Small finishing shops keep asking us for help with spraying. They paint by hand in water-curtain booths and can't find painters. I want a small six-axis spray painting arm in our catalogue, about 200 a year. It should reach 950 mm from its base axis to the wrist centre and carry 5 kg, gun and hoses included. It has to turn through at least 310 degrees at the base, because shops load on one side and spray on the other, and make half a turn in 1.5 s. Coming back to the same spot within 0.2 mm is good enough.

It lives in overspray, so IP65. Many customers use solvent paint, so nothing in the arm may light the vapour. Clean compressed air is available, and our controller has a stop circuit you can use. The controller stays outside the booth and gives 220 V three-phase for 2.2 kW of motors, plus 24 V and 5 V. The gun needs paint at 3 bar and air at up to 7 bar. The tool face is ISO 9409-1-50-4-M6. Our stand takes four M12 bolts on 206 x 245 mm. Two people must be able to lift the arm onto it, so 65 kg at most.

These shops have no robot technician. Whatever needs adjusting must be within reach of hex keys and a spanner with the arm on its stand, and the arm must still know its position after a week switched off. I'd like to build it for under $7,000, parts and assembly. Processes and suppliers are up to you.

The designer's answer:

**What 5 kg at full stretch costs**

The worst case is the arm held level. I place the shoulder axis 58 mm ahead of the waist axis, the elbow 370 mm further on, and the wrist centre 520 mm beyond that on a line 50 mm higher. Reach is 58 + 370 + √(520² + 50²) = 950 mm.

The tool face lies 120.5 mm past the wrist centre, so 5 kg there loads the shoulder with 5 × 9.81 × 1.013 = 50 N m. With the arm's own weight I estimate 143 N m at the shoulder, 65 at the elbow and 8 at the wrist's roll and bend axes. The gun's middle is another 64 mm out. If all 5 kg sits there, each joint carries 3 N m more: 146, 68 and 11 N m.

**Gears without play**

A planetary gearbox with 3 arcminutes of play would let the wrist wander 0.8 mm at 950 mm, four times the allowance. Strain wave reducers have practically no play, and on five of the six axes their own output bearing carries the next link.

Waist and shoulder get a 750 W motor and a 100:1 reducer: 0.7 × 2.39 × 100 = 167 N m continuous, within the reducer's 178. A 400 W motor would give 89 N m, too little for the shoulder. The elbow gets 400 W and 80:1, so 0.7 × 1.27 × 80 = 71 N m. Three 100 W motors drive the wrist. That makes 2 × 750 + 400 + 3 × 100 = 2,200 W, all that the controller has.

**Keeping the middle of the joints free**

Eleven cables and an air tube must pass the waist. A motor in line with the reducer would block the axis, and the bundle would have to wrap round the outside through more than 310 degrees. So the motors of waist and shoulder stand 110 mm aside and drive hollow reducers through 1:1 toothed belts. The harness runs up a tube with a 30 mm bore. Both axes use the same motor, reducer, belt, pulleys and carrier, which serves the cost target.

The elbow turns only 225 degrees, so its motor sits directly on the axis, under a round cover. This saves a belt. The harness passes that joint in an outside conduit loop.

**A wrist with its motors on board**

Driving the wrist from the elbow through concentric shafts and bevel gears would make it lighter, but those are special parts. A 100 W motor weighs 0.62 kg; in the wrist it adds only about 5.5 N m at the shoulder. I accept that.

- Roll: the motor lies in the elbow housing, with a 28:40 belt into a hollow 80:1 reducer. The sealed reducer takes 0.25 N m at its input, so at the motor's full rated torque the axis gives (0.32 × 40/28 × 0.95 − 0.25) × 80 = 14.7 N m against 11.
- Bend: the motor lies across the forearm, with a belt to an 80:1 set rated at 15 N m, against 11. The wrist hangs between two 50 x 62 x 6 bearings. A shim takes up their play.
- Tool: the motor drives an 80:1 unit rated at 7.8 N m directly. A 5 kg load 100 mm off the axis needs 4.9.

**Links for 200 a year**

Base, turret, upper arm, elbow housing, forearm and the deep covers are sand cast in A356. Milling the elbow housing from solid would start from a 271 x 163 x 106 mm block of 12.6 kg. Die-casting tools would not pay at 200 a year. The castings mostly get 1 degree of draft and 2 mm or more of stock on machined faces.

The upper arm is a closed box about 92 mm deep and 33 mm thick, with walls of 5 to 5.5 mm. At 146 N m it sees about 6 MPa, but the shoulder's stop governs: an estimated 25 kN at 76 mm is 1,900 N m, or nearly 80 MPa. The walls and the alloy's temper must still be worked out for that. Flat lids and brackets are laser cut. Shallow covers and the wrist body are milled from 6061.

**Stopping a moving arm**

If the control fails at full speed with 5 kg, waist, shoulder and elbow bring 91, 116 and 70 J into their stops. Polyurethane buffers take this in 12 to 17 mm, at an estimated 16 to 25 kN. Steel stops pass the blow to hardened 10 mm dowels in the castings.

The waist is the hard one. Two 30 mm buffers on a fixed block, with their 15 mm studs end to end, and a 7.5 mm tooth take 97.5 mm at 94 mm radius. That costs about 60 degrees and leaves about 300, short of the 310 asked for. Instead a dog slides between the two buffers in a cradle under the turret, and only its 7.5 mm tooth meets the post on the column. This leaves ±174 degrees.

**Solvent vapour and overspray**

Explosion-rated motors would be heavier and dearer at all six axes. I use ordinary servos and purge the arm. Air goes to the wrist through a 4 mm tube, returns through every link and leaves at the rear box. The stop circuit allows power only after 30 l/min have come back for 6 minutes: 180 l, ten times the arm's volume. Only the encoders' cell stays live without purge air, and 330 ohms hold each of its cables to 3.6/330 = 11 mA.

Lip seals on hardened tracks close the waist, shoulder, roll and bend joints. Covers stop metal to metal, with foam squeezed from 1.5 to 1 mm or a liquid gasket.

Paint and three air lines run outside the castings in 6 mm tubes, so a leak can't fill the arm. An earth wire runs with them to the gun. The paint regulator turns with the elbow, close to the gun.

**Building and looking after it**

Assembly goes from the base up. The elbow and wrist are built on the bench, the harness is drawn through, and the covers over it close after that. The forearm's twelve screws are reached through a bore in its front wall, which a pressed cap then seals.

On the stand, the waist belt is tightened through an 80 x 58 mm hand hole, and its carrier is released through plugged holes in the cover above. The shoulder belt is reached under the turret's lid, the roll belt under the elbow's hood, and the bend belt's idler with a long key from under the cable cover. The shoulder's brake sits on its motor, so with its belt slack nothing holds the arm up. So the arm is first laid on its forward stop: it is driven to the end of the shoulder's range with the forearm ahead, and sinks the last 2 degrees when that brake is released. Even 146 N m would press the buffer, 76 mm from the axis, with only 146/0.076 = 1.9 kN. Roll and bend are braked at their motors too, so the gun must hang straight down before their belts are slackened. Absolute encoders keep their turn counts from an AA cell under its own lid. A capacitor bridges a cell change for an estimated 15 minutes.

**Check against the brief**

- Reach: met, 950 mm.
- Payload 5 kg: to be tested. By estimate every axis holds it continuously, but two margins are thin. The elbow needs 68 of 71 N m. The roll motor needs (11/80 + 0.25)/(40/28 × 0.95) = 0.29 of its 0.32 N m, without the 30% reserve of the larger axes. Both loads must be worked out from the parts' weights; if they grow, those axes need more reduction. The shoulder needs 146 of 167 N m.
- Base rotation: met, 348 degrees.
- Half a turn in 1.5 s: met by calculation. At 220 degrees/s it takes 0.82 s, plus about 0.15 s to speed up and slow down.
- Return within 0.2 mm: to be tested.
- IP65: to be tested.
- Vapour safety: to be tested. The purge is not certified, and solvent work must wait for that.
- 220 V and 2.2 kW: met, with nothing spare. 24 V at 2.4 A and 5 V at 0.6 A are also needed; the controller's limits for these must be asked.
- Paint at 3 bar, air at 7 bar: met by the fittings, rated at 10 bar, and by gun and regulator, rated at 7. I specify tubes for 10 bar.
- Tool face and stand bolts: met, with four M6 on a 50 mm circle and four 13.5 mm holes on 206 x 245 mm.
- Mass: to be tested. About 55 kg is an estimate, taken from a sister arm of 883 mm reach.
- Adjusting on the stand: met, with the arm laid on its forward stop before the shoulder belt is slackened, and the gun hanging straight down before the roll and bend belts are.
- Position kept while off: met, as long as the cell is good: a week at 0.3 mA takes 0.05 of its roughly 2.4 Ah.
- $7,000: not costed; parts and assembly must be priced before release. The shared drive, three equal wrist motors, catalogue parts and simple castings serve it.

Weak spots I accept: the harness runs through three of the belts and must be drawn back to change them. The forearm's sealing cap is renewed each time it is removed. The shoulder stop's two M8 screws are of grade 12.9, and weaker ones mustn't replace them.

Two weak spots I don't accept. The wrist axes have software limits only, and with the gun piped the tool axis is held to ±180 degrees. A control fault could tear harness and paint tube there, so stops, or limit switches in the stop circuit, must be added. Also, buffer forces are untested, and a stop that breaks would let a runaway arm through. Before release, a prototype must be driven into both stops of waist, shoulder and elbow at full speed with 5 kg and the arm stretched out, and whatever gives way must be strengthened. The model below still has the untested stops, without any such strengthening, and no stops or limit switches on the wrist axes.

design.py (build123d, millimetres) builds the pieces and their assembly, and ends with product, the parts list, where each made piece names the folder of its shop programs. Its other words: bodies: what moves as one, the first standing still; joins: how the copies of a body hold; joints: a tree, each at 0 in the pose drawn; couples: gears, screws, belts and cables; cables: drawn only; order: each copy with the way it comes from, and how far; show: about six seconds of the product at work; stands: false if it is held, hung or bolted down; mounted: what a wall, door or bench holds; yearly: how many are made in a year; spec: the ratings, loads, sizes and flows of such a product; drives: what moves each axis; tools: tool points with their payload. Part 1 of 5:

FILE: design.py
"""Six-axis spray painting arm: 950 mm reach, 5 kg payload."""

import math
from collections import namedtuple
from functools import cache, partial

from build123d import *


# ---------------------------------------------------------------- axes
DECK = 250  # top of the base, where the waist reducer seats
SHOULDER = (58, 385)  # axis 2: ahead of axis 1, above the floor
ARM = 370  # axis 2 to axis 3
OFFSET = 50  # axis 4 above axis 3
FOREARM = 520  # axis 3 to the wrist centre
J1, J2, J3, J5 = 12, 29, -29, -31
WAIST_RANGE, SHOULDER_RANGE, ELBOW_RANGE = (-174, 174), (-125, 85), (-60, 165)
OVERRUN = 2  # degrees from the ends of the shoulder's and the elbow's range to their buffers
PIN_R = 68  # radius at which their mastering pins lie
MARK, MASTER_PIN = 3.2, 4  # width of the mastering notches, and diameter of the gauge pin

# ---------------------------------------------------------------- shop sizes
DRAFT = 1
STOCK = 2  # on the machined faces of castings
SLOPE_STOCK = 3.5  # at the parting, on machined faces that need draft
PRINT = 20  # length of core prints
LEAD_IN, RAMP = 0.5, 1.5
EDGE_BREAK = 0.3  # on the milled edges of links and covers
SLIP = 0.04  # comes off a spigot
TIGHT, SNUG = 0.02, 0.008  # interference of dowels, and of a bearing's pressed ring
SLIDE = 0.01  # comes off a journal that slides into its bearing
SHRUNK, PUSHED = 0.08, 0.05  # interference of sleeves, and of aluminium tubes
CORD, GROOVE = 1.5, (2, 1.15)  # of the O-rings on faces, and the width and depth of their grooves
GASKET, SQUEEZED = 1.5, 1  # closed-cell foam; each cover stops on metal
G18, G18_L = 9.73, 5.5  # ISO 228 G 1/8, and the length of a fitting's thread
G14 = 13.16  # ISO 228 G 1/4
PITCH = {3: 0.5, 4: 0.7, 5: 0.8, 6: 1, 8: 1.25, G18: 0.907, 12: 1.75, G14: 1.337, 25: 1.5}
CLEAR = {3: 3.4, 4: 4.5, 5: 5.5, 6: 6.6, 8: 9, 12: 13.5}
SUNK = {3: 6, 4: 8, 5: 10, 6: 11, 8: 14}  # counterbores
LAND = {3: 6, 4: 7.5, 5: 9}  # stands through the gasket, round a cover's screw
CLIP_BAND, CLIP_EAR = 2.3, 6.5  # of a P-clip: from its bore to its foot, and to its screw
BEND = {4: 4, 5: 7.5}  # inside radius, by the sheet's thickness
POINT = 0.3  # length of a drill's point, in diameters

# ---------------------------------------------------------------- drives
Hollow = namedtuple("Hollow", "od flange pcd m body depth out proud length bore shaft out_d out_pcd out_m in_d in_pcd in_m")  # proud: the output, beyond the housing
SIZE32 = Hollow(147, 11, 132, 5, 115, 32.5, 25, 4.5, 65.5, 36, 44, 97, 72, 5, 54, 45, 4)  # axes 1 and 2
SIZE17 = Hollow(84, 7, 74, 3, 64, 28.5, 20, 1, 56.5, 19, 24, 54, 40, 3, 32, 25.5, 3)  # axis 4
Cup = namedtuple("Cup", "od flange pcd n m start sunk body out pilot pilot_l teeth out_d out_l out_pcd out_start out_m centre shaft_end")
SIZE25 = Cup(107, 10, 96, 8, 5, 22.5, 0, 86, 28, 67, 8, 63.5, 64, 14, 42, 22.5, 8, 20, -4)  # axis 3
SIZE14 = Cup(55, 23, 49, 6, 3, 0, 5, 42, 2, 38, -2, 35.5, 36, 8, 23, 30, 4, 11, -12.5)  # axis 6
Flat = namedtuple("Flat", "od width pcd n length teeth boss boss_l boss_pcd boss_n bore")
FLAT17 = Flat(60, 5, 54, 8, 12.5, 43.2, 27, 2, 19.5, 8, 11)  # axis 5
Servo = namedtuple("Servo", "frame corner flange pilot pcd m shaft shaft_l key case brake encoder sockets end_m")
W750 = Servo(80, 8, 8, 70, 90, 6, 19, 35, 6, 82, 38, 24, ((8, 96), (-8, 131)), 6)  # axes 1 and 2
W400 = Servo(60, 8, 7, 50, 70, 5, 14, 30, 5, 78, 36, 21, ((6, 92), (-3, 124)), 5)  # axis 3
W100 = Servo(40, 5.5, 5, 30, 46, 4, 8, 25, 3, 47, 27, 20, ((0, 66), (0, 80)), 3)  # axes 4 to 6
RECESS = (5, 1)  # in a hollow unit's output: wider than its shaft, and deep
Belt = namedtuple("Belt", "pitch width land back depth groove tip flare teeth flange hub hub_l set_at set_m")  # with the sizes of its pulleys
HTD5 = Belt(5, 15, 0.57, 1.17, 2.16, 3.12, 0.48, 6, 40, 68, 40, 19.5, 14.5, 5)
HTD3 = Belt(3, 6, 0.38, 0.8, 1.28, 1.82, 0.3, 15, 40, 42, 20.4, 11.5, 7, 3)
ROLL_PINION = HTD3._replace(teeth=28, flange=31, hub=18)  # gears axis 4 down, against the drag of its sealed reducer
HUBLESS = HTD3._replace(hub=0, hub_l=4.5, set_at=0)  # on the input shaft of axis 5
Bearing = namedtuple("Bearing", "d od width")
B6710, B618_8, B685, B626 = Bearing(50, 62, 6), Bearing(8, 16, 4), Bearing(5, 11, 5), Bearing(6, 19, 6)  # the 618/8 is open, and runs in the reducer's grease
BIG_SEAL, ROLL_SEAL, FORK_SEAL, INPUT_SEAL = Bearing(100, 120, 7), Bearing(50, 65, 7), Bearing(55, 63, 4), Bearing(10, 18, 4)
SMALL_CABLE, PURGE_TUBE = 4.2, 4
HARNESS, ARM_HARNESS, FORE_HARNESS, WRIST_HARNESS = 19, 17, 11, 9  # bores of the clips that grip the purge tube and 11, 8, 4 and 2 cables
ELBOW_RINGS, TOOL_RINGS = (25, SIZE25.pilot, 54), (13, 40, 32)  # bores of the O-rings on a cup unit's output, on its housing and on its motor

# At full speed with 5 kg, axes 1, 2 and 3 bring 91, 116 and 70 J. Buffers of polyurethane take them in 17, 14 and 12 mm, with 16, 25 and 16 kN.
Buffer = namedtuple("Buffer", "d length m stud")
WAIST_BUFFER, BUFFER = Buffer(25, 30, 6, 15), Buffer(30, 25, 8, 15)
BUFFER_X = -76.5  # of axes 2 and 3, in the plane of the upper arm
STOP_DOWEL, LONG_DOWEL, SHORT_DOWEL = 10, 30, 24  # hardened pins, which take the stops' blows

# belt drive of axes 1 and 2: z = 0 is the reducer's seat, the motor lies toward +x
SPAN = 110
PAD = -12  # face for the motor carrier
PAD_SIZE = (62, 48)
BELT_Z = -47.5
MOTOR_Z = -72
CARRIER = (80, 88)
CARRIER_WALL, CARRIER_ROOF = 5, 10  # the belt passes between the walls and the pulley's flanges
CARRIER_SCREWS = [(-16, 0), (10, 0)]
TENSION_M, TENSION_L, TENSION_FLATS, TENSION_HEAD, TENSION_NUT = 3, 16, 5.5, 2, 2.4  # ISO 4017 bolt and ISO 4032 lock nut
TENSION_Z = PAD - 6.5  # a spanner on either clears the wall that the carrier hangs from
CLAMP_W, CLAMP_T = 18, 4  # steel plate under their heads
KEY_HOLES = [(SPAN + x, y) for x, y in CARRIER_SCREWS]  # in the covers, to slacken the carrier by
KEY_PLUG = (12, 10)  # thread and length of the flush plugs in them
ADJUST = 5  # length of slots, between centres
TUBE_D, TUBE_BORE, TUBE_HEAD, TUBE_SEAT = 34, 30, 41, 13
TUBE_BAND, RELIEF = 11, 0.5  # a tube is pressed only under its head; its shank is so much thinner than the seat
SLEEVE_SEAT = (94, 8)  # for the steel sleeve that the seal runs on
PILOT_RIM = 4  # grips the reducer's output
COVER_H, COVER_WALL, COVER_R = 34, 4, 78.5
WAIST_COVER = [(0, 0, COVER_R), (122, 0, 50)]
WAIST_COVER_SCREWS, WAIST_COVER_DOWELS = [(161, 0), (96, 46), (96, -46)], [(107, 46), (107, -46)]
SHOULDER_COVER = [(0, 0, COVER_R), (133, 34, 44)]
SHOULDER_COVER_SCREWS, SHOULDER_COVER_DOWELS = [(160, 56), (75, 68), (98, -26)], [(86, 69), (108, -22)]
COVER_DOWEL_IN = 6  # depth of these dowels on each side of the joint

# ---------------------------------------------------------------- base
COLUMN_R, COLUMN_BACK, BASE_WALL, DECK_T = 82, -183, 10, 10
FOOT_W, FOOT_FRONT, FOOT_BACK, FOOT_T = 238, 93, -195, 16
ANCHORS = [(x, y) for x in (-103, 103) for y in (75, -170)]
FOOT_DOWELS = [(-102, -48), (102, -48)]
BOTTOM = [(-90, -186), (90, -186), (90, 30), (40, 87), (-40, 87), (-90, 30)]
BOTTOM_RECESS, BOTTOM_T = 5.5, 3
BOTTOM_SCREWS = [(x, y) for x in (-84, 84) for y in (-145, -90, -35, 20)]
BOX_W, BOX_LOW, BOX_HIGH, BOX_BACK, BOX_WALL = 152, 66, 236, -255, 4
BOX_SCREWS = [(x, z) for x in (-66, 66) for z in (BOX_LOW + 12, BOX_HIGH - 12)]
BOX_SEAT = -205  # under their heads
BOX_LID, BOX_LID_T, BOX_ROOF = (-71, 71, -253, -185), 3, 5.5
BOX_TOP = BOX_HIGH - BOX_LID_T
BOX_OPENING = (-45, 45, -241, -198)
BOX_LID_SCREWS = [(x, y) for x in (-56, 56) for y in (-243, -191)]
REBATE = 4.5  # width of the gaskets of the box lid and the hand hole
PURGE_FEED, PURGE_SENSE, PURGE_RELIEF, PURGE_RETURN = (-46, 114), (-19, 114), (-46, 88), (-19, 88)  # ports for the purge air
BASE_WINDOW = (-71, -21, 105, 165)
WINDOW_X, WINDOW_Z = -56, 130  # the harness, where it passes the window
ANCHOR_X, ANCHOR_T, ANCHOR_WIDTH = -43, 4, (-15, 15)  # its bracket
ANCHOR_SCREWS, ANCHOR_CLIP = [(-8, 20), (8, 20)], 25
ANCHOR_Z = WINDOW_Z - HARNESS / 2 - CLIP_BAND
SIGNAL_AT, POWER_AT = (-42, 150), (26, 128)
SIGNAL_HOLES, POWER_HOLES, POWER_CUT = (31, 31), (32, 103), (35, 82)  # the power connector has housing size 16B
BOARD_AT, BOARD, BOARD_HOLES, STANDOFF = (0, 198), (108, 54), (100, 46), 8
BOARD_T, BOARD_CORNER, BOARD_HOLE = 1.6, 2, 3.2
BOARD_SOCKETS = [(16 * k - 40, -14) for k in range(6)]
BOARD_TRUNK, BOARD_BATTERY = (-15, 14), (36, 14)
BOARD_PARTS = 9  # height of a plug on the board
BATTERY_AT, BATTERY_HOLES = (0, -228), 66  # under the box lid
EARTH_AT, FOOT_EARTH = (-6, 84), (-106, -20)
HOSE_BLOCK = [(-104, -130), (-104, -86)]
BASE_LEFT = -80.5  # flat for the hand hole's cover and the waist stop
HAND_HOLE, HAND_COVER, HAND_COVER_T = (-120, -40, 178, 236), (-137, -23, 168, 246), 4  # to tension the waist belt by
HAND_SCREWS = [(y, z) for y in (-130, -30) for z in (180, 234)]
BASE_CLIP, BASE_CLIP_X, BASE_CLIP_TILT = (-62, 112), -82.5, -40  # holds the lower hose conduit
POST, POST_Z, POST_NECK = (20, 40), (168, 283, 293), 20  # the waist stop: its section, the heights of its foot, shoulder and tip, and its shoulder's width
POST_SCREWS, POST_DOWELS = [(0, 194), (0, 222)], [(0, 177), (-11, 238), (11, 238)]
POST_CHEEK, POST_BACKING, POST_DOWEL_IN = 26, -60.5, 14  # the column is flat so far forward, and is thickened so far inward
TOOTH = 7.5  # width of its tooth and of the dog's

# ---------------------------------------------------------------- turret
TAB_R, TAB_W, WAIST_PIN = 78.5, 12, (74, 66)  # the waist shaft's tab, and the radius and angle of its mastering pin
WAIST_OUTSIDE = [(SLEEVE_SEAT[0] + SHRUNK, 0, SLEEVE_SEAT[1]), (BIG_SEAL.d, SLEEVE_SEAT[1], 11), (2 * TAB_R, 11, 21), (50 - SLIP, 21, 24)]
NECK_R, NECK_Z, NECK_FLOOR = 70, DECK + SIZE32.out + 21, 303
NECK_PCD = 112
NECK_ANGLES, NECK_DOWEL = (0, 30, 60, 90, 148, 160, 270, 300, 330), 248  # no screw under the left wall and its boss
TURRET = [(-120, 332), (130, 332), (156, 358), (156, 412), (96, 464), (-104, 464), (-120, 437)]  # (y, z)
TURRET_LEFT, TURRET_RIGHT, TURRET_WALL = -25, 162, 7
LID, LID_Z, LID_T = (-22, 158, -100, 84), 458.5, 4
LID_OPENING, LID_SEAL = (-10, 142, -85, 70), (-14.5, 148, -90, 75)
LID_SCREWS = [(x, y) for x in (-17.5, 152) for y in (-92, 44)]
TAIL, TAIL_H, TAIL_OUT = (-102, 42), 94, 198  # cover of the shoulder motor
TAIL_SCREWS = [(y, SHOULDER[1] + z) for y in (-108, 49) for z in (-38, 38)]
TURRET_CLIP, TURRET_PAD = (88, 30), 340
CARRIER_FLOOR = 337.5  # the floor is let down under the motor carrier
DOG_X, DOG, DOG_NECK, DOG_TIP = 94, (35, 40), 26, 286  # the dog that meets the waist stop
CRADLE, CRADLE_Z, LEDGE, DOG_AXIS = (44, 132), (296, 326), 302, 310  # its cradle, the ledges that it slides on and the height of its buffers
DOG_PLAY, PRELOAD = 0.1, 0.3  # on each side of the dog, and on each buffer
CRADLE_HOLES = (28, 116)  # four screws, and a dowel between each pair
STOP_BOSS, STOP_FACE = [(-69, 298), (9, 298), (9, 318), (-30, 340), (-69, 340)], -61  # on the left wall, for the shoulder stop
# The shoulder stop lies under the hub, the one place that the arm never sweeps; its rear end fills the gap below the belt cover
# its buffers, screws and dowels, from axis 2, along and across the upper arm's back as it meets the rear buffer
FRONT_BUFFER, REAR_BUFFER = -76, -82
STOP_SCREWS, STOP_DOWELS, STOP_DOWEL_IN = [(-56, -90), (-71, -93.5)], [(-44, -87), (-93, -95)], 18

# ---------------------------------------------------------------- upper arm
ARM_RIGHT, ARM_LEFT, ARM_WALL = -61, -95, 5.5
LOW_HUB, TOP_HUB = 58, 44  # radii
KNEE = (24, 240, 46)  # the beam bows forward here
LOW_MOUTH, TOP_MOUTH, LOW_CAP_PCD, TOP_CAP_PCD = 86, 58, 96, 69
LOW_CAP_OUTSIDE = [(LOW_MOUTH - 0.2, -2, 0), (106, 0, 3)]
TOP_CAP_OUTSIDE = [(TOP_MOUTH - 0.2, -2, 0), (80, 0, 3), (50, 3, 17)]
TOP_CAP_INSIDE = [(42, -2, 6), (23.5, 6, 17)]
ARM_EARTH = (26.3, 285)  # radius and angle, under the shoulder cap
ARM_CLIPS = [(30, 95), (42, 285)]
ARM_SPACER, SPACER = (SIZE32.out_pcd, 105), 6  # circle, angle and height of the spacer under the harness clip
EAR_R, EAR_X = 89, (-92, -63.5)  # the ear that meets the shoulder's front buffer
SHOULDER_PIN, ELBOW_PIN, ELBOW_MASTER = 38, -47, -30  # angles of the two mastering holes, and the elbow's angle when it is pinned

# ---------------------------------------------------------------- elbow
ELBOW_R, ELBOW_BACK, ELBOW_FRONT, ELBOW_WALL = 53, -71, 200, 7
ELBOW_HEEL, ELBOW_BELLY, ELBOW_SOLE = -33, 60, -45  # the belly, round the reducer
SEAM, LIP_TOP, LIP_X, BULKHEAD = 45, 57, 48.9, 182
BULKHEAD_D = 2 * ELBOW_R - 0.4
HOOD_WALL = 4.5
HOOD_SCREWS = [(y, 51) for y in (-57, 57, 160)]
EAR, LEFT_HOOD_SCREWS = (-44, 150), HOOD_SCREWS[::2]  # between these the left wall rises into the hood
# the elbow stop: a plate that is let into the left wall, with a nose in the plane of the upper arm
NOSE_X, NOSE_Y, NOSE_Z = -91, (52, 110), (50, 79)
STOP_PLATE_X, STOP_PLATE_Z, STOP_BACKING = -58.5, 12, -33
LOW_BUFFER, BACK_BUFFER = 88, 64  # y of the one that looks down, z of the one that looks back
ELBOW_STOP_SCREWS, ELBOW_STOP_DOWELS = [(74, 24), (92, 34)], [(63, 38), (102, 20)]
ELBOW_SEAT, ELBOW_RECESS = -27, -47
ADAPTER_T = 24
CAN_D, CAN_END, CAN_WALL, CAN_PCD, CAN_MOUTH = 94, 150, 3.5, 106, 82  # round motor cover
HARNESS_AT = (132, 40)  # behind the plane of the roll belt, and above the upper arm's overrun
ELBOW_CLIP, CLIP_PAD = (-25, 92), 16
SHELF_H, SHELF, SHELF_OUT, SHELF_T = 48, (79, 109), 68, 4  # the regulator's bracket, on the elbow stop; its x runs forward
SHELF_SCREWS = [(85, 24), (102, 24)]
REGULATOR_AT, CONDUIT_AT = (56, 48), (92, 48)
ROLL_SEAT = 190
ROLL_MOTOR, ROLL_SPAN = (22, 135), 59.7  # x and y of its flange
ROLL_MOTOR_Z = OFFSET - math.sqrt(ROLL_SPAN**2 - ROLL_MOTOR[0] ** 2)
ROLL_PAD, ROLL_T = -36, 4
ROLL_FOOT_SCREWS = [(-29, 120), (-11, 120)]
NOSE_OUTSIDE = [(85 - SLIP, 0, 28)]
NOSE_INSIDE = [(SIZE17.body + 0.5, 0, 17.5), (ROLL_SEAL.d + 4, 17.5, 21), (ROLL_SEAL.od, 21, 28)]
ROLL_SHAFT_OUTSIDE = [(SIZE17.shaft + RECESS[0] - TIGHT, -0.9, 0), (ROLL_SEAL.d, 0, 20)]  # its spigot centres it in the recess
ROLL_SHAFT_INSIDE = [(26, -0.9, 2), (17.5, 2, 17.8), (23, 17.8, 20)]
ROLL_TRACK = (5, 17)  # hardened length, under the seal
ROLL_MARK = 75  # degrees from the right side, downward

# ---------------------------------------------------------------- forearm, from the wrist centre
FORE_BACK, FORE_R, FORK, FORE_WALL = -292, 35, -57, 5
HUMP = [(-132, FORE_R), (-190, 82), (-267, 82), (FORE_BACK, FORE_R)]
FORE_HALF, PLATE_IN, CHEEK, FORE_OUT = 44, 38, 28, 64
PLATE_CHEEK, MOTOR_PAD = 24, 35  # inner faces of the side plate
FORE_HEADS = 58.5  # seat of the covers' screws
FORE_FLANGE = (-290, -284)
BLANK_D, BLANK_W, BLANK_WALL = 50, 7, 1.5  # the sealing cap that shuts the driver's way to this flange against the purge air
BLANK_FACE, BLANK_TIGHT, BLANK_LEAD_IN = FORK - 0.5, 0.2, 2  # it is pressed in until it stops on the bosses of two plate screws
FORE_WINDOW = [(-262, -18), (-196, -18), (-196, 73), (-256, 73), (-262, 55)]
CABLE_HOLE, CABLE_HOLE_D = (-84, -10), 26  # into the cable cover
FORE_COVER_SCREWS = [(-286.5, -29.5), (-263, 76.5), (-193, 76.5), (-134, 29.5), (-42, 29.5), (-42, -29.5), (-165, -29.5)]
PLATE_SCREWS = [(-283, 38), (-203, 75.5), (-160, 49), (-66, 29.5), (-66, -29.5), (-140, -29.5), (-255, -29.5)]
PLATE_DOWELS = [(-82, -29.5), (-274, 54)]
DOWEL_SLOT = 1  # between centres: the front dowel places the side plate, the rear one clocks it in this slot
FORE_CLIP = (-100, -29.5)  # holds the upper hose conduit
FORE_PILLAR, PILLAR, WRIST_CLIP = -118, 30, (-110, -6)  # harness clips on axis 4 and in the cable cover
BEND_MOTOR, IDLER, BEND_BELT = (-230, 48), (-162, 32), 55.5
IDLER_OUTSIDE = [(10, 0, 8.5), (B626.d + SNUG, 8.5, 14.5)]
IDLER_KEY_WAY = 10  # a hole under the cable cover, through which a key reaches the idler's screw all along its slot

# ---------------------------------------------------------------- wrist
WRIST_HALF, WRIST_BACK, WRIST_FRONT, WRIST_POCKET = 27, -29, 67.5, 42
WRIST_SCREWS = [(x, z) for x in (-22.8, 22.8) for z in (-22.8, 22.8)]
WRIST_LID_SCREWS = [(x, z) for x in (-15, 15) for z in (-24, 24)]
WRIST_PLATE_T, WRIST_SPIGOT, WRIST_LID_T = 13, 1.5, 6
SHIM, WAVE_SPRING = 0.5, 1.7  # the fork's shim, and the fitted height of the spring on the input shaft
PLUG_WAY, PLUG_WAY_FRONT = 44, 6  # in the left journal
COIL_R, DRUM_WALL, DRUM_FOOT, DRUM_END, DRUM_GAP = 21, 2, -44.5, -59.5, (-150, -10)  # the drum that axis 6's cables wind on, and the angles between which it is open
DRUM_PCD, DRUM_CLIP = 24, -35  # its two screws; the one at this angle also holds the cables' clip
# the tool face is ISO 9409-1-50-4-M6
TOOL_T, TOOL_PCD, TOOL_RECESS, TOOL_PIN = 15, 50, (31.5, 6), 6
TOOL_OUTSIDE = [(SIZE14.centre - SLIP, -2, 0), (40, 0, 5), (63, 5, TOOL_T)]
TOOL_HEADS = 4.5  # seat of its screws, under the recess
TOOL = WRIST_FRONT + WRIST_PLATE_T + SIZE14.flange + SIZE14.out + TOOL_T  # wrist centre to the tool face
GUN_DROP, GUN_T, GUN_AT, GUN_BODY = 42, 5, 64, (36, 46)
GUN_SCREWS = [(0, GUN_AT - 12), (0, GUN_AT + 12)]
GUN_FENCE = [(-GUN_BODY[0] / 2 - 2, GUN_AT + y) for y in (-20, 20)]  # two pins that the gun is pushed against
GUN_EARTH = (-10, 26)


# ================================================================ sketches
def circle_of(pcd, count, start=0, at=(0, 0)):
    return [(at[0] + pcd / 2 * math.cos(a), at[1] + pcd / 2 * math.sin(a)) for a in (math.radians(start + 360 * k / count) for k in range(count))]


def corners_of(size, at=(0, 0)):
    return [(at[0] + i * size[0] / 2, at[1] + j * size[1] / 2) for i in (-1, 1) for j in (-1, 1)]


def normals(circles):
    """Outward direction of each tangent, anticlockwise from circle (x, y, r) to circle; a negative r is a hollow bend."""
    pairs = zip(circles, circles[1:] + circles[:1])
    return [math.atan2(b[1] - a[1], b[0] - a[0]) - math.acos((a[2] - b[2]) / math.dist(a[:2], b[:2])) for a, b in pairs]


def rim(circle, angle):
    return circle[0] + circle[2] * math.cos(angle), circle[1] + circle[2] * math.sin(angle)


def wrapped(circles, grow=0):
    """The outline that a string round these circles takes."""
    circles = [(x, y, r + grow) for x, y, r in circles]
    ways = normals(circles)
    with BuildSketch() as sketch:
        with BuildLine():
            for k, circle in enumerate(circles):
                sweep = (ways[k] - ways[k - 1]) % math.tau - math.tau * (circle[2] < 0)
                ThreePointArc(*(rim(circle, ways[k - 1] + sweep * f) for f in (0, 0.5, 1)))
                Line(rim(circle, ways[k]), rim(circles[(k + 1) % len(circles)], ways[k]))
        make_face()
    return sketch.sketch


def rounded(points, r, grow=0):
    """A polygon, moved out by grow, with corners of radius r."""
    with BuildSketch() as sketch:
        Polygon(*points, align=None)
        if grow:
            offset(amount=grow, kind=Kind.INTERSECTION)
        fillet(sketch.vertices(), r)
    return sketch.sketch


def oblong(u0, u1, v0, v1, r, grow=0):
    return rounded([(u0 - grow, v0 - grow), (u1 + grow, v0 - grow), (u1 + grow, v1 + grow), (u0 - grow, v1 + grow)], r)


def centred(size, r, at=(0, 0)):
    return oblong(at[0] - size[0] / 2, at[0] + size[0] / 2, at[1] - size[1] / 2, at[1] + size[1] / 2, r)


def discs(d, points=((0, 0),)):
    with BuildSketch() as sketch:
        with Locations(*points):
            Circle(d / 2)
    return sketch.sketch


def slots(d, points, angle=0, length=ADJUST):
    with BuildSketch() as sketch:
        with Locations(*points):
            SlotCenterToCenter(length, d, rotation=angle)
    return sketch.sketch


def polar(r, angle, at=(0, 0)):
    return circle_of(2 * r, 1, angle, at)[0]


def tilted(points, angle, at=(0, 0)):
    return [polar(math.hypot(u, v), math.degrees(math.atan2(v, u)) + angle, at) for u, v in points]


def sector(r, start, end):
    with BuildSketch() as sketch:
        with BuildLine():
            Polyline(polar(r, end), (0, 0), polar(r, start))
            CenterArc((0, 0), r, start, end - start)
        make_face()
    return sketch.sketch


def notch(r, angle):
    """A mastering mark, from that radius outward."""
    with BuildSketch() as sketch:
        with Locations(polar(r + 6, angle)):
            SlotOverall(12, MARK, rotation=angle)
    return sketch.sketch


def less(whole, *others, plus=()):
    with BuildSketch() as sketch:
        add([whole, *plus])
        for other in others:
            add(other, mode=Mode.SUBTRACT)
    return sketch.sketch


def blended(sketch, r):
    """The sketch with its sharp corners rounded."""
    with BuildSketch() as smooth:
        add(sketch)
        edges = smooth.edges()
        ends = [(e @ t, e % t) for e in edges for t in (0, 1)]
        ways = lambda v: [way for at, way in ends if (at - Vector(v)).length < 1e-4]
        fillet([v for v in smooth.vertices() if len(ways(v)) == 2 and ways(v)[0].cross(ways(v)[1]).length > 0.02], r)
    return smooth.sketch


def opened(sketch, r):
    """What a cutter of that radius reaches of the sketch."""
    with BuildSketch() as reached:
        add(sketch)
        offset(amount=-r, mode=Mode.REPLACE)
        offset(amount=r, mode=Mode.REPLACE)
    return reached.sketch


def hexagon(across):
    with BuildSketch() as sketch:
        RegularPolygon(across / 2, 6, major_radius=False)
    return sketch.sketch


def profile(steps, inside=False):
    """(r, z) along the steps (d, from, to) of a turned piece, with a lead-in on each outside corner, and a ramp for a very low step."""
    sign, points = -1 if inside else 1, []
    for k, (d, low, high) in enumerate(steps):
        for z, way, other in ((low, 1, steps[k - 1] if k else None), (high, -1, steps[k + 1] if k + 1 < len(steps) else None)):
            rise = sign * (d - other[0]) / 2 if other else 9
            if 0 < rise < LEAD_IN:
                points.append((d / 2, z + way * RAMP))
                continue
            c = round(min(LEAD_IN, rise / 3, (high - low) / 3), 1) if rise > 0 else 0
            points += [(d / 2 - sign * c, z), (d / 2, z + way * c)][::way] if c else [(d / 2, z)]
    return points


def section(outside, inside=()):
    bore = profile(inside, True)[::-1] if inside else [(0, outside[-1][2]), (0, outside[0][1])]
    with BuildSketch(Plane.XZ) as sketch:
        Polygon(*profile(outside), *bore, align=None)
    return sketch.sketch


# ================================================================ features
# A sketch across Z is drawn in (x, y), across X in (y, z), across Y in (x, z). side: where the tool comes from.
AXES = {"X": Vector(1, 0, 0), "Y": Vector(0, 1, 0), "Z": Vector(0, 0, 1)}
ACROSS = {"X": Plane.YZ, "Y": Plane.XZ, "Z": Plane.XY}
Facing = namedtuple("Facing", "name side outline start end")  # a whole face, open all round
Pocket = namedtuple("Pocket", "name side outline start end fit", defaults=[False])  # fit: its walls are finished to size
Bore = namedtuple("Bore", "name side at d start end fit", defaults=[LEAD_IN])  # fit: the lead-in of one that is finished to size
Chamfer = namedtuple("Chamfer", "name side outline start end")  # on the outer edge of a face
Holes = namedtuple("Holes", "name side points d start end kind", defaults=["drill"])  # or flat, ream, tap, sink
Groove = namedtuple("Groove", "name side at d start end")  # for an O-ring; d is that of its middle


def toward(side):
    return AXES[side[1]] * (1 if side[0] == "+" else -1)


def spot(side, point, level):
    return ACROSS[side[-1]].from_local_coords(point) + AXES[side[-1]] * level


def facing(side, points, level):
    """Places on a face, with z pointing out of it."""
    return [Plane(spot(side, p, level), z_dir=toward(side)).location for p in points]


def ring_groove(name, side, bore, level, at=(0, 0)):
    return Groove(name, side, at, bore + CORD, level, level - GROOVE[1] * sum(toward(side)))


def prism(axis, sketch, start, end, taper=0):
    """The sketch, drawn at start, carried to end; with a taper it narrows on the way."""
    way = AXES[axis] * (1 if end > start else -1)
    with BuildPart() as solid:
        for face in (Pos(AXES[axis] * start) * (ACROSS[axis] * f) for f in sketch.faces()):
            extrude(face if face.normal_at().dot(way) > 0 else -face, abs(end - start), dir=way)
        if taper:
            draft([f for f in solid.faces() if abs(f.normal_at().dot(way)) < 0.5], Plane(AXES[axis] * start, z_dir=way), taper)
    return solid.part


def drafted(axis, sketch, low, parting, high, edge=(0, 0)):
    """A pattern that draws both ways from its parting, with the edges of its two ends rounded."""
    with BuildPart() as solid:
        for end, r in zip((low, high), edge):
            if end != parting:
                add(prism(axis, sketch, parting, end, DRAFT))
                if r:
                    fillet(solid.faces().sort_by(Axis((0, 0, 0), AXES[axis]))[0 if end < parting else -1].edges(), r)
    return solid.part


def drill_size(holes):
    return {"tap": round(20 * (holes.d - PITCH.get(holes.d, 0))) / 20, "ream": round(holes.d) - 0.2}.get(holes.kind, holes.d)


def drill_depth(holes):
    """To the end of the drill's full diameter: past the thread or the reamed length."""
    return abs(holes.end - holes.start) + {"tap": 2 * PITCH.get(holes.d, 0), "ream": 1}.get(holes.kind, 0)


def revolved(points):
    with BuildPart() as solid:
        with BuildSketch(Plane.XZ):
            Polygon(*points, align=None)
        revolve(axis=Axis.Z)
    return solid.part


def hole_shape(feature):
    depth, r = abs(feature.end - feature.start), feature.d / 2
    if isinstance(feature, Bore):
        c = min(feature.fit, depth / 3)
        wall = [(r + c, 0), (r, -c)] if c else [(r, 0)]
        points = [(0, 0), *wall, (r, -depth), (0, -depth)]
    elif feature.kind == "sink":
        points = [(0, 0), (r, 0), (0, -r)]
    elif feature.kind == "flat":
        points = [(0, 0), (r, 0), (r, -depth), (0, -depth)]
    else:
        core, deep = drill_size(feature) / 2, drill_depth(feature)
        points = [(0, 0), (r, 0), (r, -depth), *([(core, -depth), (core, -deep)] if deep > depth else []), (0, -deep - 2 * POINT * core)]
    return revolved(points)


def machine(features):
    """Cuts the features from the part that is being built."""
    for f in features:
        if isinstance(f, (Facing, Pocket)):
            add(prism(f.side[1], f.outline, f.end, f.start), mode=Mode.SUBTRACT)
        elif isinstance(f, Groove):
            add(prism(f.side[1], less(discs(f.d + GROOVE[0], [f.at]), discs(f.d - GROOVE[0], [f.at])), f.end, f.start), mode=Mode.SUBTRACT)
        elif isinstance(f, Chamfer):
            chamfer(faces().sort_by(Axis((0, 0, 0), toward(f.side)))[-1].outer_wire().edges(), abs(f.end - f.start))
        else:
            hole = hole_shape(f)
            with Locations(*facing(f.side, [f.at] if isinstance(f, Bore) else f.points, f.start)):
                add(hole, mode=Mode.SUBTRACT)


def casting(pattern, core, features):
    with BuildPart() as piece:
        add(pattern)
        add(core, mode=Mode.SUBTRACT)
        machine(features)
    return piece.part


def turned(outside, inside=(), features=()):
    with BuildPart() as piece:
        revolve(section(outside, inside), Axis.Z)
        machine(features)
    return piece.part


def milled(block, features):
    with BuildPart() as piece:
        with Locations(block[0]):
            Box(*(b - a for a, b in zip(*block)), align=Align.MIN)
        machine(features)
    return piece.part


def round_about(block, axis, outline):
    """What a block loses when that outline is milled round it."""
    u, v = [k for k in range(3) if "XYZ"[k] != axis]
    return less(oblong(block[0][u], block[1][u], block[0][v], block[1][v], 14, 22), outline)


def gasket_seat(side, whole, screws, m, stock, face):
    """A cover's rim is faced, and then let down for the gasket all round the screws' lands."""
    land = face + SQUEEZED * sum(toward(side))
    return [Facing("lands", side, whole(2), stock, land), Pocket("gasket face", side, less(whole(24), discs(LAND[m], screws)), land, face)]


def flat_piece(sketch, thickness):
    with BuildPart() as piece:
        extrude(sketch, thickness, dir=(0, 0, 1))
    return piece.part


def angle_piece(foot, upright, width, t, features=()):
    """Sheet with one square bend; the outer faces meet on the x axis."""
    r = BEND[t] + t
    with BuildPart() as piece:
        add(prism("Z", foot, 0, t))
        add(prism("Y", upright, 0, t))
        with BuildSketch(Plane.YZ.offset(width[0])):
            with Locations((r, r)):
                Circle(r)
                Circle(BEND[t], mode=Mode.SUBTRACT)
            Rectangle(r, r, align=Align.MIN, mode=Mode.INTERSECT)
        extrude(amount=width[1] - width[0])
        machine(features)
    return piece.part


def leg(width, t, length, r=5):
    """A flat leg of an angle, from the end of its bend."""
    with BuildSketch() as sketch:
        Polygon((width[0], BEND[t] + t), (width[1], BEND[t] + t), (width[1], length), (width[0], length), align=None)
        fillet(sketch.vertices().group_by(Axis.Y)[-1], r)
    return sketch.sketch


def pitch_radius(belt):
    return belt.teeth * belt.pitch / math.tau


def pulley_d(belt):
    return round(2 * (pitch_radius(belt) - belt.land), 2)


def toothed(belt):
    """A pulley's HTD outline: each groove has a round floor, flared flanks and a radius on both tips."""
    floor, tips, flare = (pulley_d(belt) + belt.groove) / 2 - belt.depth, pulley_d(belt) / 2 - belt.tip, math.radians(belt.flare)
    aside = belt.flare + math.degrees(math.asin((belt.groove / 2 + belt.tip - floor * math.sin(flare)) / tips))
    return wrapped([circle for a in (360 * k / belt.teeth for k in range(belt.teeth))
                    for circle in ((*polar(tips, a - aside), belt.tip), (*polar(floor, a), -belt.groove / 2), (*polar(tips, a + aside), belt.tip))])


def from_toothed_bar(belt, inside, features=()):
    with BuildPart() as pulley:
        add(prism("Z", toothed(belt), inside[0][1], inside[-1][2]))
        revolve(section([(pulley_d(belt) + 4, inside[0][1], inside[-1][2])], inside), Axis.Z, mode=Mode.INTERSECT)
        machine(features)
    return pulley.part


# ================================================================ belt drive of axes 1 and 2
def seat_features(side, place, level):
    """Reducer seat and slots for the motor carrier; place takes (x, y) of the drive into the casting."""
    inward = -1 if side[0] == "+" else 1
    return [Bore("reducer seat", side, place(0, 0), SIZE32.body, level, level + inward * (DECK_T + 1)),
            Holes("reducer screws", side, [place(*p) for p in circle_of(SIZE32.pcd, 12)], SIZE32.m, level, level + inward * (DECK_T + 2), "tap"),
            Pocket("carrier slots", side, slots(CLEAR[6], [place(*p) for p in KEY_HOLES], 90 * (side[1] == "Z")), level, level + inward * (1 - PAD))]


CARRIER_BLOCK = ((-CARRIER[0] / 2, -CARRIER[1] / 2, MOTOR_Z - STOCK), (CARRIER[0] / 2, CARRIER[1] / 2, PAD + STOCK))


def carrier_features():
    room = oblong(CARRIER_WALL - CARRIER[1] / 2, CARRIER[1] / 2 - CARRIER_WALL, MOTOR_Z + CARRIER_ROOF, PAD - CARRIER_ROOF, 6.1)
    face = centred((CARRIER[0] + 4, CARRIER[1] + 4), 1)
    return [Facing("roof", "+Z", face, PAD + STOCK, PAD),
            Holes("clamp screws", "+Z", CARRIER_SCREWS, 6, PAD, PAD - CARRIER_ROOF - 2.5, "tap"),
            Facing("motor face", "-Z", face, MOTOR_Z - STOCK, MOTOR_Z),
            Bore("motor pilot", "-Z", (0, 0), W750.pilot, MOTOR_Z, MOTOR_Z + CARRIER_ROOF + 12),
            Holes("motor screws", "-Z", circle_of(W750.pcd, 4, 45), W750.m, MOTOR_Z, MOTOR_Z + CARRIER_ROOF + 2, "tap"),
            Pocket("belt room", "-X", room, -CARRIER[0] / 2, 0.5),
            Holes("tension bolt", "-X", [(0, TENSION_Z)], TENSION_M, -CARRIER[0] / 2, -CARRIER[0] / 2 + 3 * TENSION_M, "tap"),
            Pocket("belt room", "+X", room, CARRIER[0] / 2, -0.5)]


def make_motor_carrier():
    return milled(CARRIER_BLOCK, carrier_features())


def clamp_plate_flat():
    return less(wrapped([(*at, CLAMP_W / 2) for at in CARRIER_SCREWS]), discs(CLEAR[6], CARRIER_SCREWS))


def make_clamp_plate():
    return flat_piece(clamp_plate_flat(), CLAMP_T)


def input_end(unit):
    return unit.out + 1 - unit.length


DRIVEN_INSIDE = [(SIZE32.in_d, -4, 0), (SIZE32.bore, 0, 17)]


def driven_pulley_features():
    screws = circle_of(SIZE32.in_pcd, 6)
    return [Holes("screw heads", "+Z", screws, 7.5, 17, 12, "flat"), Holes("screws", "+Z", screws, CLEAR[4], 12, -0.5)]


def make_driven_pulley():
    return from_toothed_bar(HTD5, DRIVEN_INSIDE, driven_pulley_features())


TUBE_OUTSIDE = [(TUBE_D - RELIEF, -97, -TUBE_BAND), (TUBE_D + PUSHED, -TUBE_BAND, 0), (TUBE_HEAD, 0, 2)]
TUBE_INSIDE = [(TUBE_BORE, -97, 2)]


def make_cable_tube():
    return turned(TUBE_OUTSIDE, TUBE_INSIDE)


# hardened and ground; it is the seal's track, and its rim centres the waist shaft or the upper arm on the reducer's output
SLEEVE_OUTSIDE = [(BIG_SEAL.d, -PILOT_RIM, SLEEVE_SEAT[1])]
SLEEVE_INSIDE = [(SIZE32.out_d, -PILOT_RIM, 0.3), (SLEEVE_SEAT[0], 0.3, SLEEVE_SEAT[1])]


def make_shoulder_sleeve():
    return turned(SLEEVE_OUTSIDE, SLEEVE_INSIDE)


# ================================================================ covers of axes 1 and 2, in the drive's coordinates
# Each is dowelled, and has the hole that the gauge pin enters when its axis stands at 0 degrees
WAIST_PIN_HOLE, SHOULDER_PIN_HOLE = (WAIST_PIN[0], WAIST_PIN[1] + 90), (PIN_R, 180 - SHOULDER_PIN)


def drive_cover_pattern(circles):
    return drafted("Z", wrapped(circles), -STOCK, -STOCK, COVER_H, (0, 2))


def drive_cover_room(circles, screws, dowels):
    pairs = [wrapped([(*screw, 7.5), (*dowel, 7.5)]) for screw, dowel in zip(screws[1:], dowels)]
    return opened(less(wrapped([(0, 0, SIZE32.od / 2 - 1.5), (*circles[1][:2], circles[1][2] - COVER_WALL)]), discs(15, screws[:1]), *pairs), 2.5)


def drive_cover_core(circles, screws, dowels, pin):
    with BuildPart() as core:
        add(drafted("Z", drive_cover_room(circles, screws, dowels), -STOCK, -STOCK, COVER_H - COVER_WALL, (0, 2)))
        add(prism("Z", discs(BIG_SEAL.od + 9), COVER_H, SIZE32.out - 0.3, DRAFT), mode=Mode.SUBTRACT)
        add(prism("Z", discs(BIG_SEAL.d), 0, COVER_H + PRINT, DRAFT))
        add(prism("Z", discs(BIG_SEAL.od - 4), 0, COVER_H - COVER_WALL, DRAFT))
        roof = core.edges().filter_by(GeomType.CIRCLE).filter_by_position(Axis.Z, COVER_H - COVER_WALL - 0.1, COVER_H - COVER_WALL + 0.1)
        fillet(roof.filter_by(lambda edge: edge.is_closed and edge.radius > BIG_SEAL.od / 2), 2)
        add(prism("Z", oblong(KEY_HOLES[0][0], KEY_HOLES[1][0], 0, 0, 10, 11), COVER_H, COVER_H - KEY_PLUG[1], 8), mode=Mode.SUBTRACT)
        add(prism("Z", discs(18, [polar(PIN_R + 2, pin[1])]), COVER_H, SIZE32.out - 0.3, 5), mode=Mode.SUBTRACT)
    return core.part


def drive_cover_features(circles, screws, dowels, pin):
    return [Facing("rim", "-Z", wrapped(circles, 2), -STOCK, 0),
            Bore("pilot on the reducer", "-Z", (0, 0), SIZE32.od + 0.2, 0, SIZE32.flange + 6.5),
            Bore("seal seat", "-Z", (0, 0), BIG_SEAL.od, SIZE32.out - 0.3, SIZE32.out + BIG_SEAL.width),
            Bore("shaft clearance", "-Z", (0, 0), BIG_SEAL.d + 4, SIZE32.out + BIG_SEAL.width, COVER_H + 1, 0),
            Holes("dowels", "-Z", dowels, 4 + SLIDE, 0, COVER_DOWEL_IN + 1, "ream"),
            Holes("mastering pin", "+Z", [polar(*pin)], MASTER_PIN, COVER_H, COVER_H - 5, "ream"),
            Holes("screw heads", "+Z", screws, SUNK[4], COVER_H, COVER_H - 4.5, "flat"),
            Holes("screws", "+Z", screws, CLEAR[4], COVER_H - 4.5, -0.5),
            Holes("key holes", "+Z", KEY_HOLES, KEY_PLUG[0], COVER_H, COVER_H - KEY_PLUG[1] - 4, "tap")]


WAIST_COVER_PLAN = WAIST_COVER, WAIST_COVER_SCREWS, WAIST_COVER_DOWELS, WAIST_PIN_HOLE
SHOULDER_COVER_PLAN = SHOULDER_COVER, SHOULDER_COVER_SCREWS, SHOULDER_COVER_DOWELS, SHOULDER_PIN_HOLE


def make_waist_cover():
    return casting(drive_cover_pattern(WAIST_COVER), drive_cover_core(*WAIST_COVER_PLAN), drive_cover_features(*WAIST_COVER_PLAN))


def make_shoulder_cover():
    return casting(drive_cover_pattern(SHOULDER_COVER), drive_cover_core(*SHOULDER_COVER_PLAN), drive_cover_features(*SHOULDER_COVER_PLAN))


# ================================================================ base
def in_base(x, y):
    return y, -x


def column(r, back, corner, level, cheek=0):
    """The column's outline at that height, from its sizes at the deck. cheek: its left side is flat so far forward."""
    circles = [(0, 0, r), *[(corner - r, cheek - corner, corner)] * (cheek > 0), (corner - r, back + corner, corner), (r - corner, back + corner, corner)]
    return wrapped(circles, (DECK - level) * math.tan(math.radians(DRAFT)))


def base_pattern():
    with BuildPart() as pattern:
        add(prism("Z", oblong(-FOOT_W / 2, FOOT_W / 2, FOOT_BACK, FOOT_FRONT, 6), -STOCK, FOOT_T, DRAFT))
        add(prism("Z", column(COLUMN_R, COLUMN_BACK - STOCK, 5, FOOT_T, POST_CHEEK), FOOT_T, DECK + STOCK, DRAFT))
        sole = pattern.faces().filter_by(Plane.XY).sort_by(Axis.Z)[1]
        fillet(sole.inner_wires()[0].edges(), 3)
        fillet(pattern.faces().filter_by(Plane.XY).sort_by(Axis.Z)[1].outer_wire().edges(), 1.5)
    return pattern.part


def base_core():
    with BuildPart() as core:
        add(drafted("Z", column(COLUMN_R - BASE_WALL, COLUMN_BACK + 10, 6, -STOCK), -STOCK, -STOCK, DECK - DECK_T, (0, 4)))
        add(prism("Z", centred(PAD_SIZE[::-1], 8, in_base(SPAN - 8, 0)), DECK, DECK + PAD - STOCK, 5), mode=Mode.SUBTRACT)
        add(prism("X", oblong(-POST_CHEEK, POST_CHEEK, POST_Z[0] - 4, DECK + 9, 8), -COLUMN_R, POST_BACKING, 5), mode=Mode.SUBTRACT)
        add(prism("Z", discs(SIZE32.body - 2 * STOCK), DECK - DECK_T - 5, DECK + STOCK + PRINT, DRAFT))
    return core.part

def base_features():
    wall = -COLUMN_R + BASE_WALL
    return [Facing("foot", "-Z", oblong(-FOOT_W / 2, FOOT_W / 2, FOOT_BACK, FOOT_FRONT, 6, 2), -STOCK, 0),
            Pocket("recess for the bottom cover", "-Z", rounded(BOTTOM, 10.5), 0, BOTTOM_RECESS),
            Pocket("carrier pad", "-Z", centred((PAD_SIZE[1] + 10, PAD_SIZE[0] + 10), 11, in_base(SPAN - 8, 0)), DECK + PAD - STOCK, DECK + PAD),
            Holes("anchor bolts", "-Z", ANCHORS, CLEAR[12], 0, FOOT_T + 1),
            Holes("dowels", "-Z", FOOT_DOWELS, 8, 0, FOOT_T + 1, "ream"),
            Holes("cover screws", "-Z", BOTTOM_SCREWS, 4, BOTTOM_RECESS, BOTTOM_RECESS + 7.5, "tap"),
            Holes("hose block", "-Z", HOSE_BLOCK, 4, 0, FOOT_T + 1.5, "tap"),
            Holes("earth screw", "-Z", [FOOT_EARTH], 5, 0, FOOT_T + 1.5, "tap"),
            Facing("deck", "+Z", column(COLUMN_R + 2, COLUMN_BACK - 4, 5, DECK, POST_CHEEK + 2), DECK + STOCK, DECK),
            *seat_features("+Z", in_base, DECK),
            Holes("cover screws", "+Z", [in_base(*p) for p in WAIST_COVER_SCREWS], 4, DECK, DECK - DECK_T - 2, "tap"),
            Holes("cover dowels", "+Z", [in_base(*p) for p in WAIST_COVER_DOWELS], 4 - TIGHT, DECK, DECK - COVER_DOWEL_IN, "ream"),
            Pocket("back", "-Y", oblong(-105, 105, BOX_LOW - 4, DECK + 15, 11), COLUMN_BACK - 6, COLUMN_BACK),
            Pocket("cable window", "-Y", oblong(*BASE_WINDOW, 11), COLUMN_BACK, COLUMN_BACK + 15),
            Holes("box screws and earth", "-Y", [*BOX_SCREWS, EARTH_AT], 5, COLUMN_BACK, COLUMN_BACK + 12, "tap"),
            Holes("harness bracket", "-Y", [(ANCHOR_X + x, ANCHOR_Z - z) for x, z in ANCHOR_SCREWS], 4, COLUMN_BACK, COLUMN_BACK + 12, "tap"),
            Holes("board", "-Y", corners_of(BOARD_HOLES, BOARD_AT), 3, COLUMN_BACK, COLUMN_BACK + 11, "tap"),
            Pocket("left flat", "-X", oblong(HAND_COVER[0] - 5, POST_CHEEK + 14, HAND_COVER[2] - 4, DECK + 14, 11), BASE_LEFT - 3.5, BASE_LEFT),
            Pocket("gasket rebate", "-X", oblong(*HAND_HOLE, 11, REBATE), BASE_LEFT, BASE_LEFT + SQUEEZED),
            Pocket("hand hole", "-X", oblong(*HAND_HOLE, 11), BASE_LEFT + SQUEEZED, wall + 0.5),
            Pocket("seat of the hose clip", "-X", discs(52, [BASE_CLIP]), BASE_CLIP_X - 3, BASE_CLIP_X),
            Holes("cover screws", "-X", HAND_SCREWS, 4, BASE_LEFT, wall + 1, "tap"),
            Holes("stop screws", "-X", POST_SCREWS, 8, BASE_LEFT, POST_BACKING + 2.5, "tap"),
            Holes("stop dowels", "-X", POST_DOWELS, STOP_DOWEL - TIGHT, BASE_LEFT, BASE_LEFT + POST_DOWEL_IN, "ream"),
            Holes("clip screw", "-X", [BASE_CLIP], 4, BASE_CLIP_X, wall - 1, "tap")]


def make_base():
    return casting(base_pattern(), base_core(), base_features())


def hand_cover_flat():
    return less(oblong(*HAND_COVER, 8), discs(CLEAR[4], HAND_SCREWS))


def make_hand_hole_cover():
    return flat_piece(hand_cover_flat(), HAND_COVER_T)


def hand_gasket_flat():
    return less(oblong(*HAND_HOLE, 11, REBATE - 0.3), oblong(*HAND_HOLE, 11))


def make_hand_hole_gasket():
    return flat_piece(hand_gasket_flat(), GASKET)


# The waist stop is a post on three dowels. The turret's dog meets its tooth within a degree past each end of the range
POST_OUT = BASE_LEFT - POST[0]
POST_BLOCK = ((POST_OUT - 5, -POST[1] / 2 - 2.5, POST_Z[0] - 2), (BASE_LEFT, POST[1] / 2 + 2.5, POST_Z[2] + 2))


def waist_stop_features():
    right = [(POST[1] / 2, POST_Z[0]), (POST[1] / 2, DECK), (POST_NECK / 2, POST_Z[1])]
    outline = less(rounded(right + [(-y, z) for y, z in right[::-1]], 2), plus=[oblong(-TOOTH / 2, TOOTH / 2, DECK, POST_Z[2], 0.5)])
    return [Pocket("outline", "+X", opened(round_about(POST_BLOCK, "X", outline), 3.1), BASE_LEFT, POST_OUT - 0.5),
            Holes("screws", "+X", POST_SCREWS, CLEAR[8], BASE_LEFT, POST_OUT - 0.5), Holes("dowels", "+X", POST_DOWELS, STOP_DOWEL + SLIDE, BASE_LEFT, POST_OUT - 0.5, "ream"),
            Facing("outside", "-X", oblong(-POST[1], POST[1], POST_Z[0] - 9, POST_Z[2] + 9, 1), POST_BLOCK[0][0], POST_OUT)]


def make_waist_stop():
    return milled(POST_BLOCK, waist_stop_features())


def bottom_cover_flat():
    return less(rounded(BOTTOM, 10.5, -0.5), discs(CLEAR[4], BOTTOM_SCREWS))


def make_bottom_cover():
    return flat_piece(bottom_cover_flat(), BOTTOM_T)


def harness_bracket_legs():
    return leg(ANCHOR_WIDTH, ANCHOR_T, ANCHOR_CLIP + 7), less(leg(ANCHOR_WIDTH, ANCHOR_T, ANCHOR_SCREWS[0][1] + 7), discs(CLEAR[4], ANCHOR_SCREWS))


def harness_bracket_features():
    return [Holes("clip screw", "-Z", [(ANCHOR_X - WINDOW_X - HARNESS / 2 - CLIP_EAR, ANCHOR_CLIP)], 4, 0, ANCHOR_T + 1.5, "tap")]


def make_harness_bracket():
    return angle_piece(*harness_bracket_legs(), ANCHOR_WIDTH, ANCHOR_T, harness_bracket_features())


BOX_RIM = COLUMN_BACK - SQUEEZED


def box_outline(grow=0, top=BOX_TOP):
    return oblong(-BOX_W / 2, BOX_W / 2, BOX_LOW, top, 5, grow)


def box_room():
    corners = (centred((22, 26), 6, (x * 1.05, z + math.copysign(5.3, z - 150))) for x, z in BOX_SCREWS)
    return blended(less(box_outline(-BOX_WALL, BOX_TOP - BOX_ROOF + BOX_WALL), *corners), 3)


def rear_box_pattern():
    return drafted("Y", box_outline(0, BOX_TOP + 3), BOX_BACK - STOCK, BOX_RIM + STOCK, BOX_RIM + STOCK, (4, 0))


def rear_box_core():
    return drafted("Y", box_room(), BOX_BACK + 5, BOX_RIM + STOCK, BOX_RIM + STOCK, (2, 0))


def rear_box_features():
    return [*gasket_seat("+Y", lambda grow: box_outline(grow, BOX_TOP + 3), BOX_SCREWS, 5, BOX_RIM + STOCK, BOX_RIM),
            Holes("screws", "+Y", BOX_SCREWS, CLEAR[5], COLUMN_BACK, BOX_SEAT - 1),
            Facing("connector face", "-Y", box_outline(2, BOX_TOP + 3), BOX_BACK - STOCK, BOX_BACK),
            Pocket("power connector", "-Y", centred(POWER_CUT, 4.5, POWER_AT), BOX_BACK, BOX_BACK + 6),
            Bore("signal connector", "-Y", SIGNAL_AT, 30, BOX_BACK, BOX_BACK + 6, 0),
            Holes("screw heads", "-Y", BOX_SCREWS, SUNK[5], BOX_BACK, BOX_SEAT, "flat"),
            Holes("power connector screws", "-Y", corners_of(POWER_HOLES, POWER_AT), 4, BOX_BACK, BOX_BACK + 6.5, "tap"),
            Holes("signal connector screws", "-Y", corners_of(SIGNAL_HOLES, SIGNAL_AT), 3, BOX_BACK, BOX_BACK + 6.5, "tap"),
            Holes("purge ports", "-Y", [PURGE_FEED, PURGE_SENSE, PURGE_RELIEF], G18, BOX_BACK, BOX_BACK + 7, "tap"),
            Holes("purge return", "-Y", [PURGE_RETURN], G14, BOX_BACK, BOX_BACK + 8, "tap"),
            Facing("lid face", "+Z", oblong(-BOX_W / 2, BOX_W / 2, BOX_BACK, BOX_RIM, 2, 4), BOX_TOP + 3, BOX_TOP),
            Pocket("gasket rebate", "+Z", oblong(*BOX_OPENING, 8, REBATE), BOX_TOP, BOX_TOP - SQUEEZED),
            Pocket("lid opening", "+Z", oblong(*BOX_OPENING, 8), BOX_TOP - SQUEEZED, BOX_TOP - BOX_ROOF - 2),
            Holes("lid screws", "+Z", BOX_LID_SCREWS, 3, BOX_TOP, BOX_TOP - 9, "tap")]


def make_rear_box():
    return casting(rear_box_pattern(), rear_box_core(), rear_box_features())


def box_gasket_flat():
    return less(box_outline(), box_room(), discs(LAND[5] + 0.4, BOX_SCREWS))


def make_box_gasket():
    return flat_piece(box_gasket_flat(), GASKET)


HOLDER_SCREWS = [(BATTERY_AT[0] + k * BATTERY_HOLES / 2, BATTERY_AT[1]) for k in (-1, 1)]


def box_lid_flat():
    return less(oblong(*BOX_LID, 3), discs(CLEAR[3], BOX_LID_SCREWS))


def box_lid_features():
    return [Holes("holder screws", "-Z", HOLDER_SCREWS, 3, 0, BOX_LID_T + 1, "tap")]


def make_box_lid():
    with BuildPart() as lid:
        extrude(box_lid_flat(), BOX_LID_T, dir=(0, 0, 1))
        machine(box_lid_features())
    return lid.part


def box_lid_gasket_flat():
    return less(oblong(*BOX_OPENING, 8, REBATE - 0.3), oblong(*BOX_OPENING, 8))


def make_box_lid_gasket():
    return flat_piece(box_lid_gasket_flat(), GASKET)


def make_encoder_board():
    return flat_piece(less(centred(BOARD, BOARD_CORNER), discs(BOARD_HOLE, corners_of(BOARD_HOLES))), BOARD_T)


# ================================================================ turret
WAIST_INSIDE = [(SIZE32.shaft + 4, 0, 2), (TUBE_D, 2, TUBE_SEAT), (TUBE_HEAD + 1, TUBE_SEAT, 24)]
NECK_SCREWS, NECK_PIN = [polar(NECK_PCD / 2, a) for a in NECK_ANGLES], polar(NECK_PCD / 2, NECK_DOWEL)
CRADLE_SCREWS, CRADLE_DOWELS = corners_of(CRADLE_HOLES, (DOG_X, 0)), [(DOG_X, k * CRADLE_HOLES[1] / 2) for k in (-1, 1)]


def waist_shaft_features():
    screws = circle_of(SIZE32.out_pcd, 12)
    flange = less(discs(2 * NECK_R), plus=[rounded(tilted([(0, -TAB_W / 2), (TAB_R + 1, -TAB_W / 2), (TAB_R + 1, TAB_W / 2), (0, TAB_W / 2)], WAIST_PIN[1]), 0.5)])
    return [Pocket("rim and tab", "+Z", opened(less(discs(2 * TAB_R + 30), flange), 6.1), 21, 10.5),
            Holes("mastering pin", "+Z", [polar(*WAIST_PIN)], MASTER_PIN, 21, 10, "ream"), Holes("turret's dowel", "+Z", [NECK_PIN], 6 - TIGHT, 21, 10, "ream"),
            Holes("screw heads", "+Z", screws, SUNK[5], 21, TUBE_SEAT, "flat"), Holes("screws", "+Z", screws, CLEAR[5], TUBE_SEAT, -1),
            Holes("turret screws", "+Z", NECK_SCREWS, 6, 21, 9, "tap")]


def make_waist_shaft():
    return turned(WAIST_OUTSIDE, WAIST_INSIDE, waist_shaft_features())


def in_turret(x, y):
    return SHOULDER[0] - x, SHOULDER[1] + y


def tail_outline(grow=0):
    low, high = SHOULDER[1] - TAIL_H / 2, SHOULDER[1] + TAIL_H / 2
    return rounded([(TAIL[0], low), (TAIL[1] - 14, low), (TAIL[1], low + 14), (TAIL[1], high - 14), (TAIL[1] - 14, high), (TAIL[0], high)], 5, grow)


def slab(y, z, half):
    """Gives draft both ways from x = 0 to the flat ends of a round boss."""
    return drafted("X", oblong(*y, *z, 2), -half - 1, 0, half + 1)


# Both flanks of the upper arm run from circle to circle; the shoulder stop lies square to the rear one at the end of its range.
def arm_circles(low, top, wall=0):
    bend = 150  # radius of the hollow back
    return [(0, 0, low), (KNEE[0], KNEE[1], KNEE[2] - wall), (0, ARM, top), (KNEE[0] - KNEE[2] - bend - 2, KNEE[1] - 20, -bend - wall)]


STOP_TILT = math.degrees(normals(arm_circles(LOW_HUB, TOP_HUB))[-1]) + SHOULDER_RANGE[1] + OVERRUN + 90


def turret_pattern():
    left = TURRET_LEFT - STOCK
    with BuildPart() as pattern:
        add(drafted("X", rounded(TURRET, 8), left, 0, TURRET_RIGHT + STOCK, (0, 4)))
        add(prism("X", discs(2 * COVER_R - 1, [SHOULDER]), 0, left, DRAFT))
        add(prism("X", discs(SIZE32.body + 21, [SHOULDER]), 0, 18, DRAFT))
        add(prism("X", oblong(1 - NECK_R, NECK_R - 1, CRADLE_Z[1] - 4, TURRET[0][1] + 6, 4), 0, DOG_X + CRADLE[0] / 2 + 3, DRAFT))
        add(prism("X", rounded(STOP_BOSS, 3), 0, STOP_FACE - STOCK, DRAFT))
        add(prism("Z", less(discs(2 * NECK_R), oblong(-99, STOP_FACE - STOCK, -99, 99, 1)), NECK_Z - 9, NECK_FLOOR + 9) & slab((-99, 99), (NECK_Z - SLOPE_STOCK, NECK_FLOOR + STOCK), NECK_R))
        add(prism("Z", less(discs(2 * NECK_R), oblong(-99, left, -99, 99, 1)), NECK_FLOOR, TURRET[0][1] + 4))
    return pattern.part


def turret_core():
    inner = TURRET_LEFT + DECK_T
    room = [(y, min(z, LID_Z + 1)) for y, z in TURRET]
    with BuildPart() as core:
        add(drafted("X", rounded(room, 6, -TURRET_WALL), inner, 0, TURRET_RIGHT - 8, (2, 4)))
        add(prism("X", discs(SIZE32.body + 7, [SHOULDER]), inner, 11))
        add(prism("X", oblong(*(in_turret(SPAN + k * (CARRIER[0] / 2 + 9), 0)[0] for k in (1, -1)), CARRIER_FLOOR, SHOULDER[1], 4), inner, TURRET_LEFT - MOTOR_Z + 8))
        well = prism("Z", less(discs(2 * (NECK_R - TURRET_WALL)), oblong(-99, inner, -99, 99, 1)), NECK_FLOOR, TURRET[0][1] + 12)
        add(well & slab((-99, 99), (NECK_FLOOR + 1.5, SHOULDER[1]), NECK_R))
        add(prism("X", centred(PAD_SIZE, 8, in_turret(SPAN - 8, 0)), TURRET_LEFT, TURRET_LEFT - PAD + STOCK, 5), mode=Mode.SUBTRACT)
        add(prism("X", discs(SIZE32.body - 2 * STOCK, [SHOULDER]), inner + 5, TURRET_LEFT - STOCK - PRINT, DRAFT))
        add(prism("X", tail_outline(-2.5), TURRET_RIGHT - 10, TURRET_RIGHT + STOCK + PRINT, DRAFT))
    return core.part
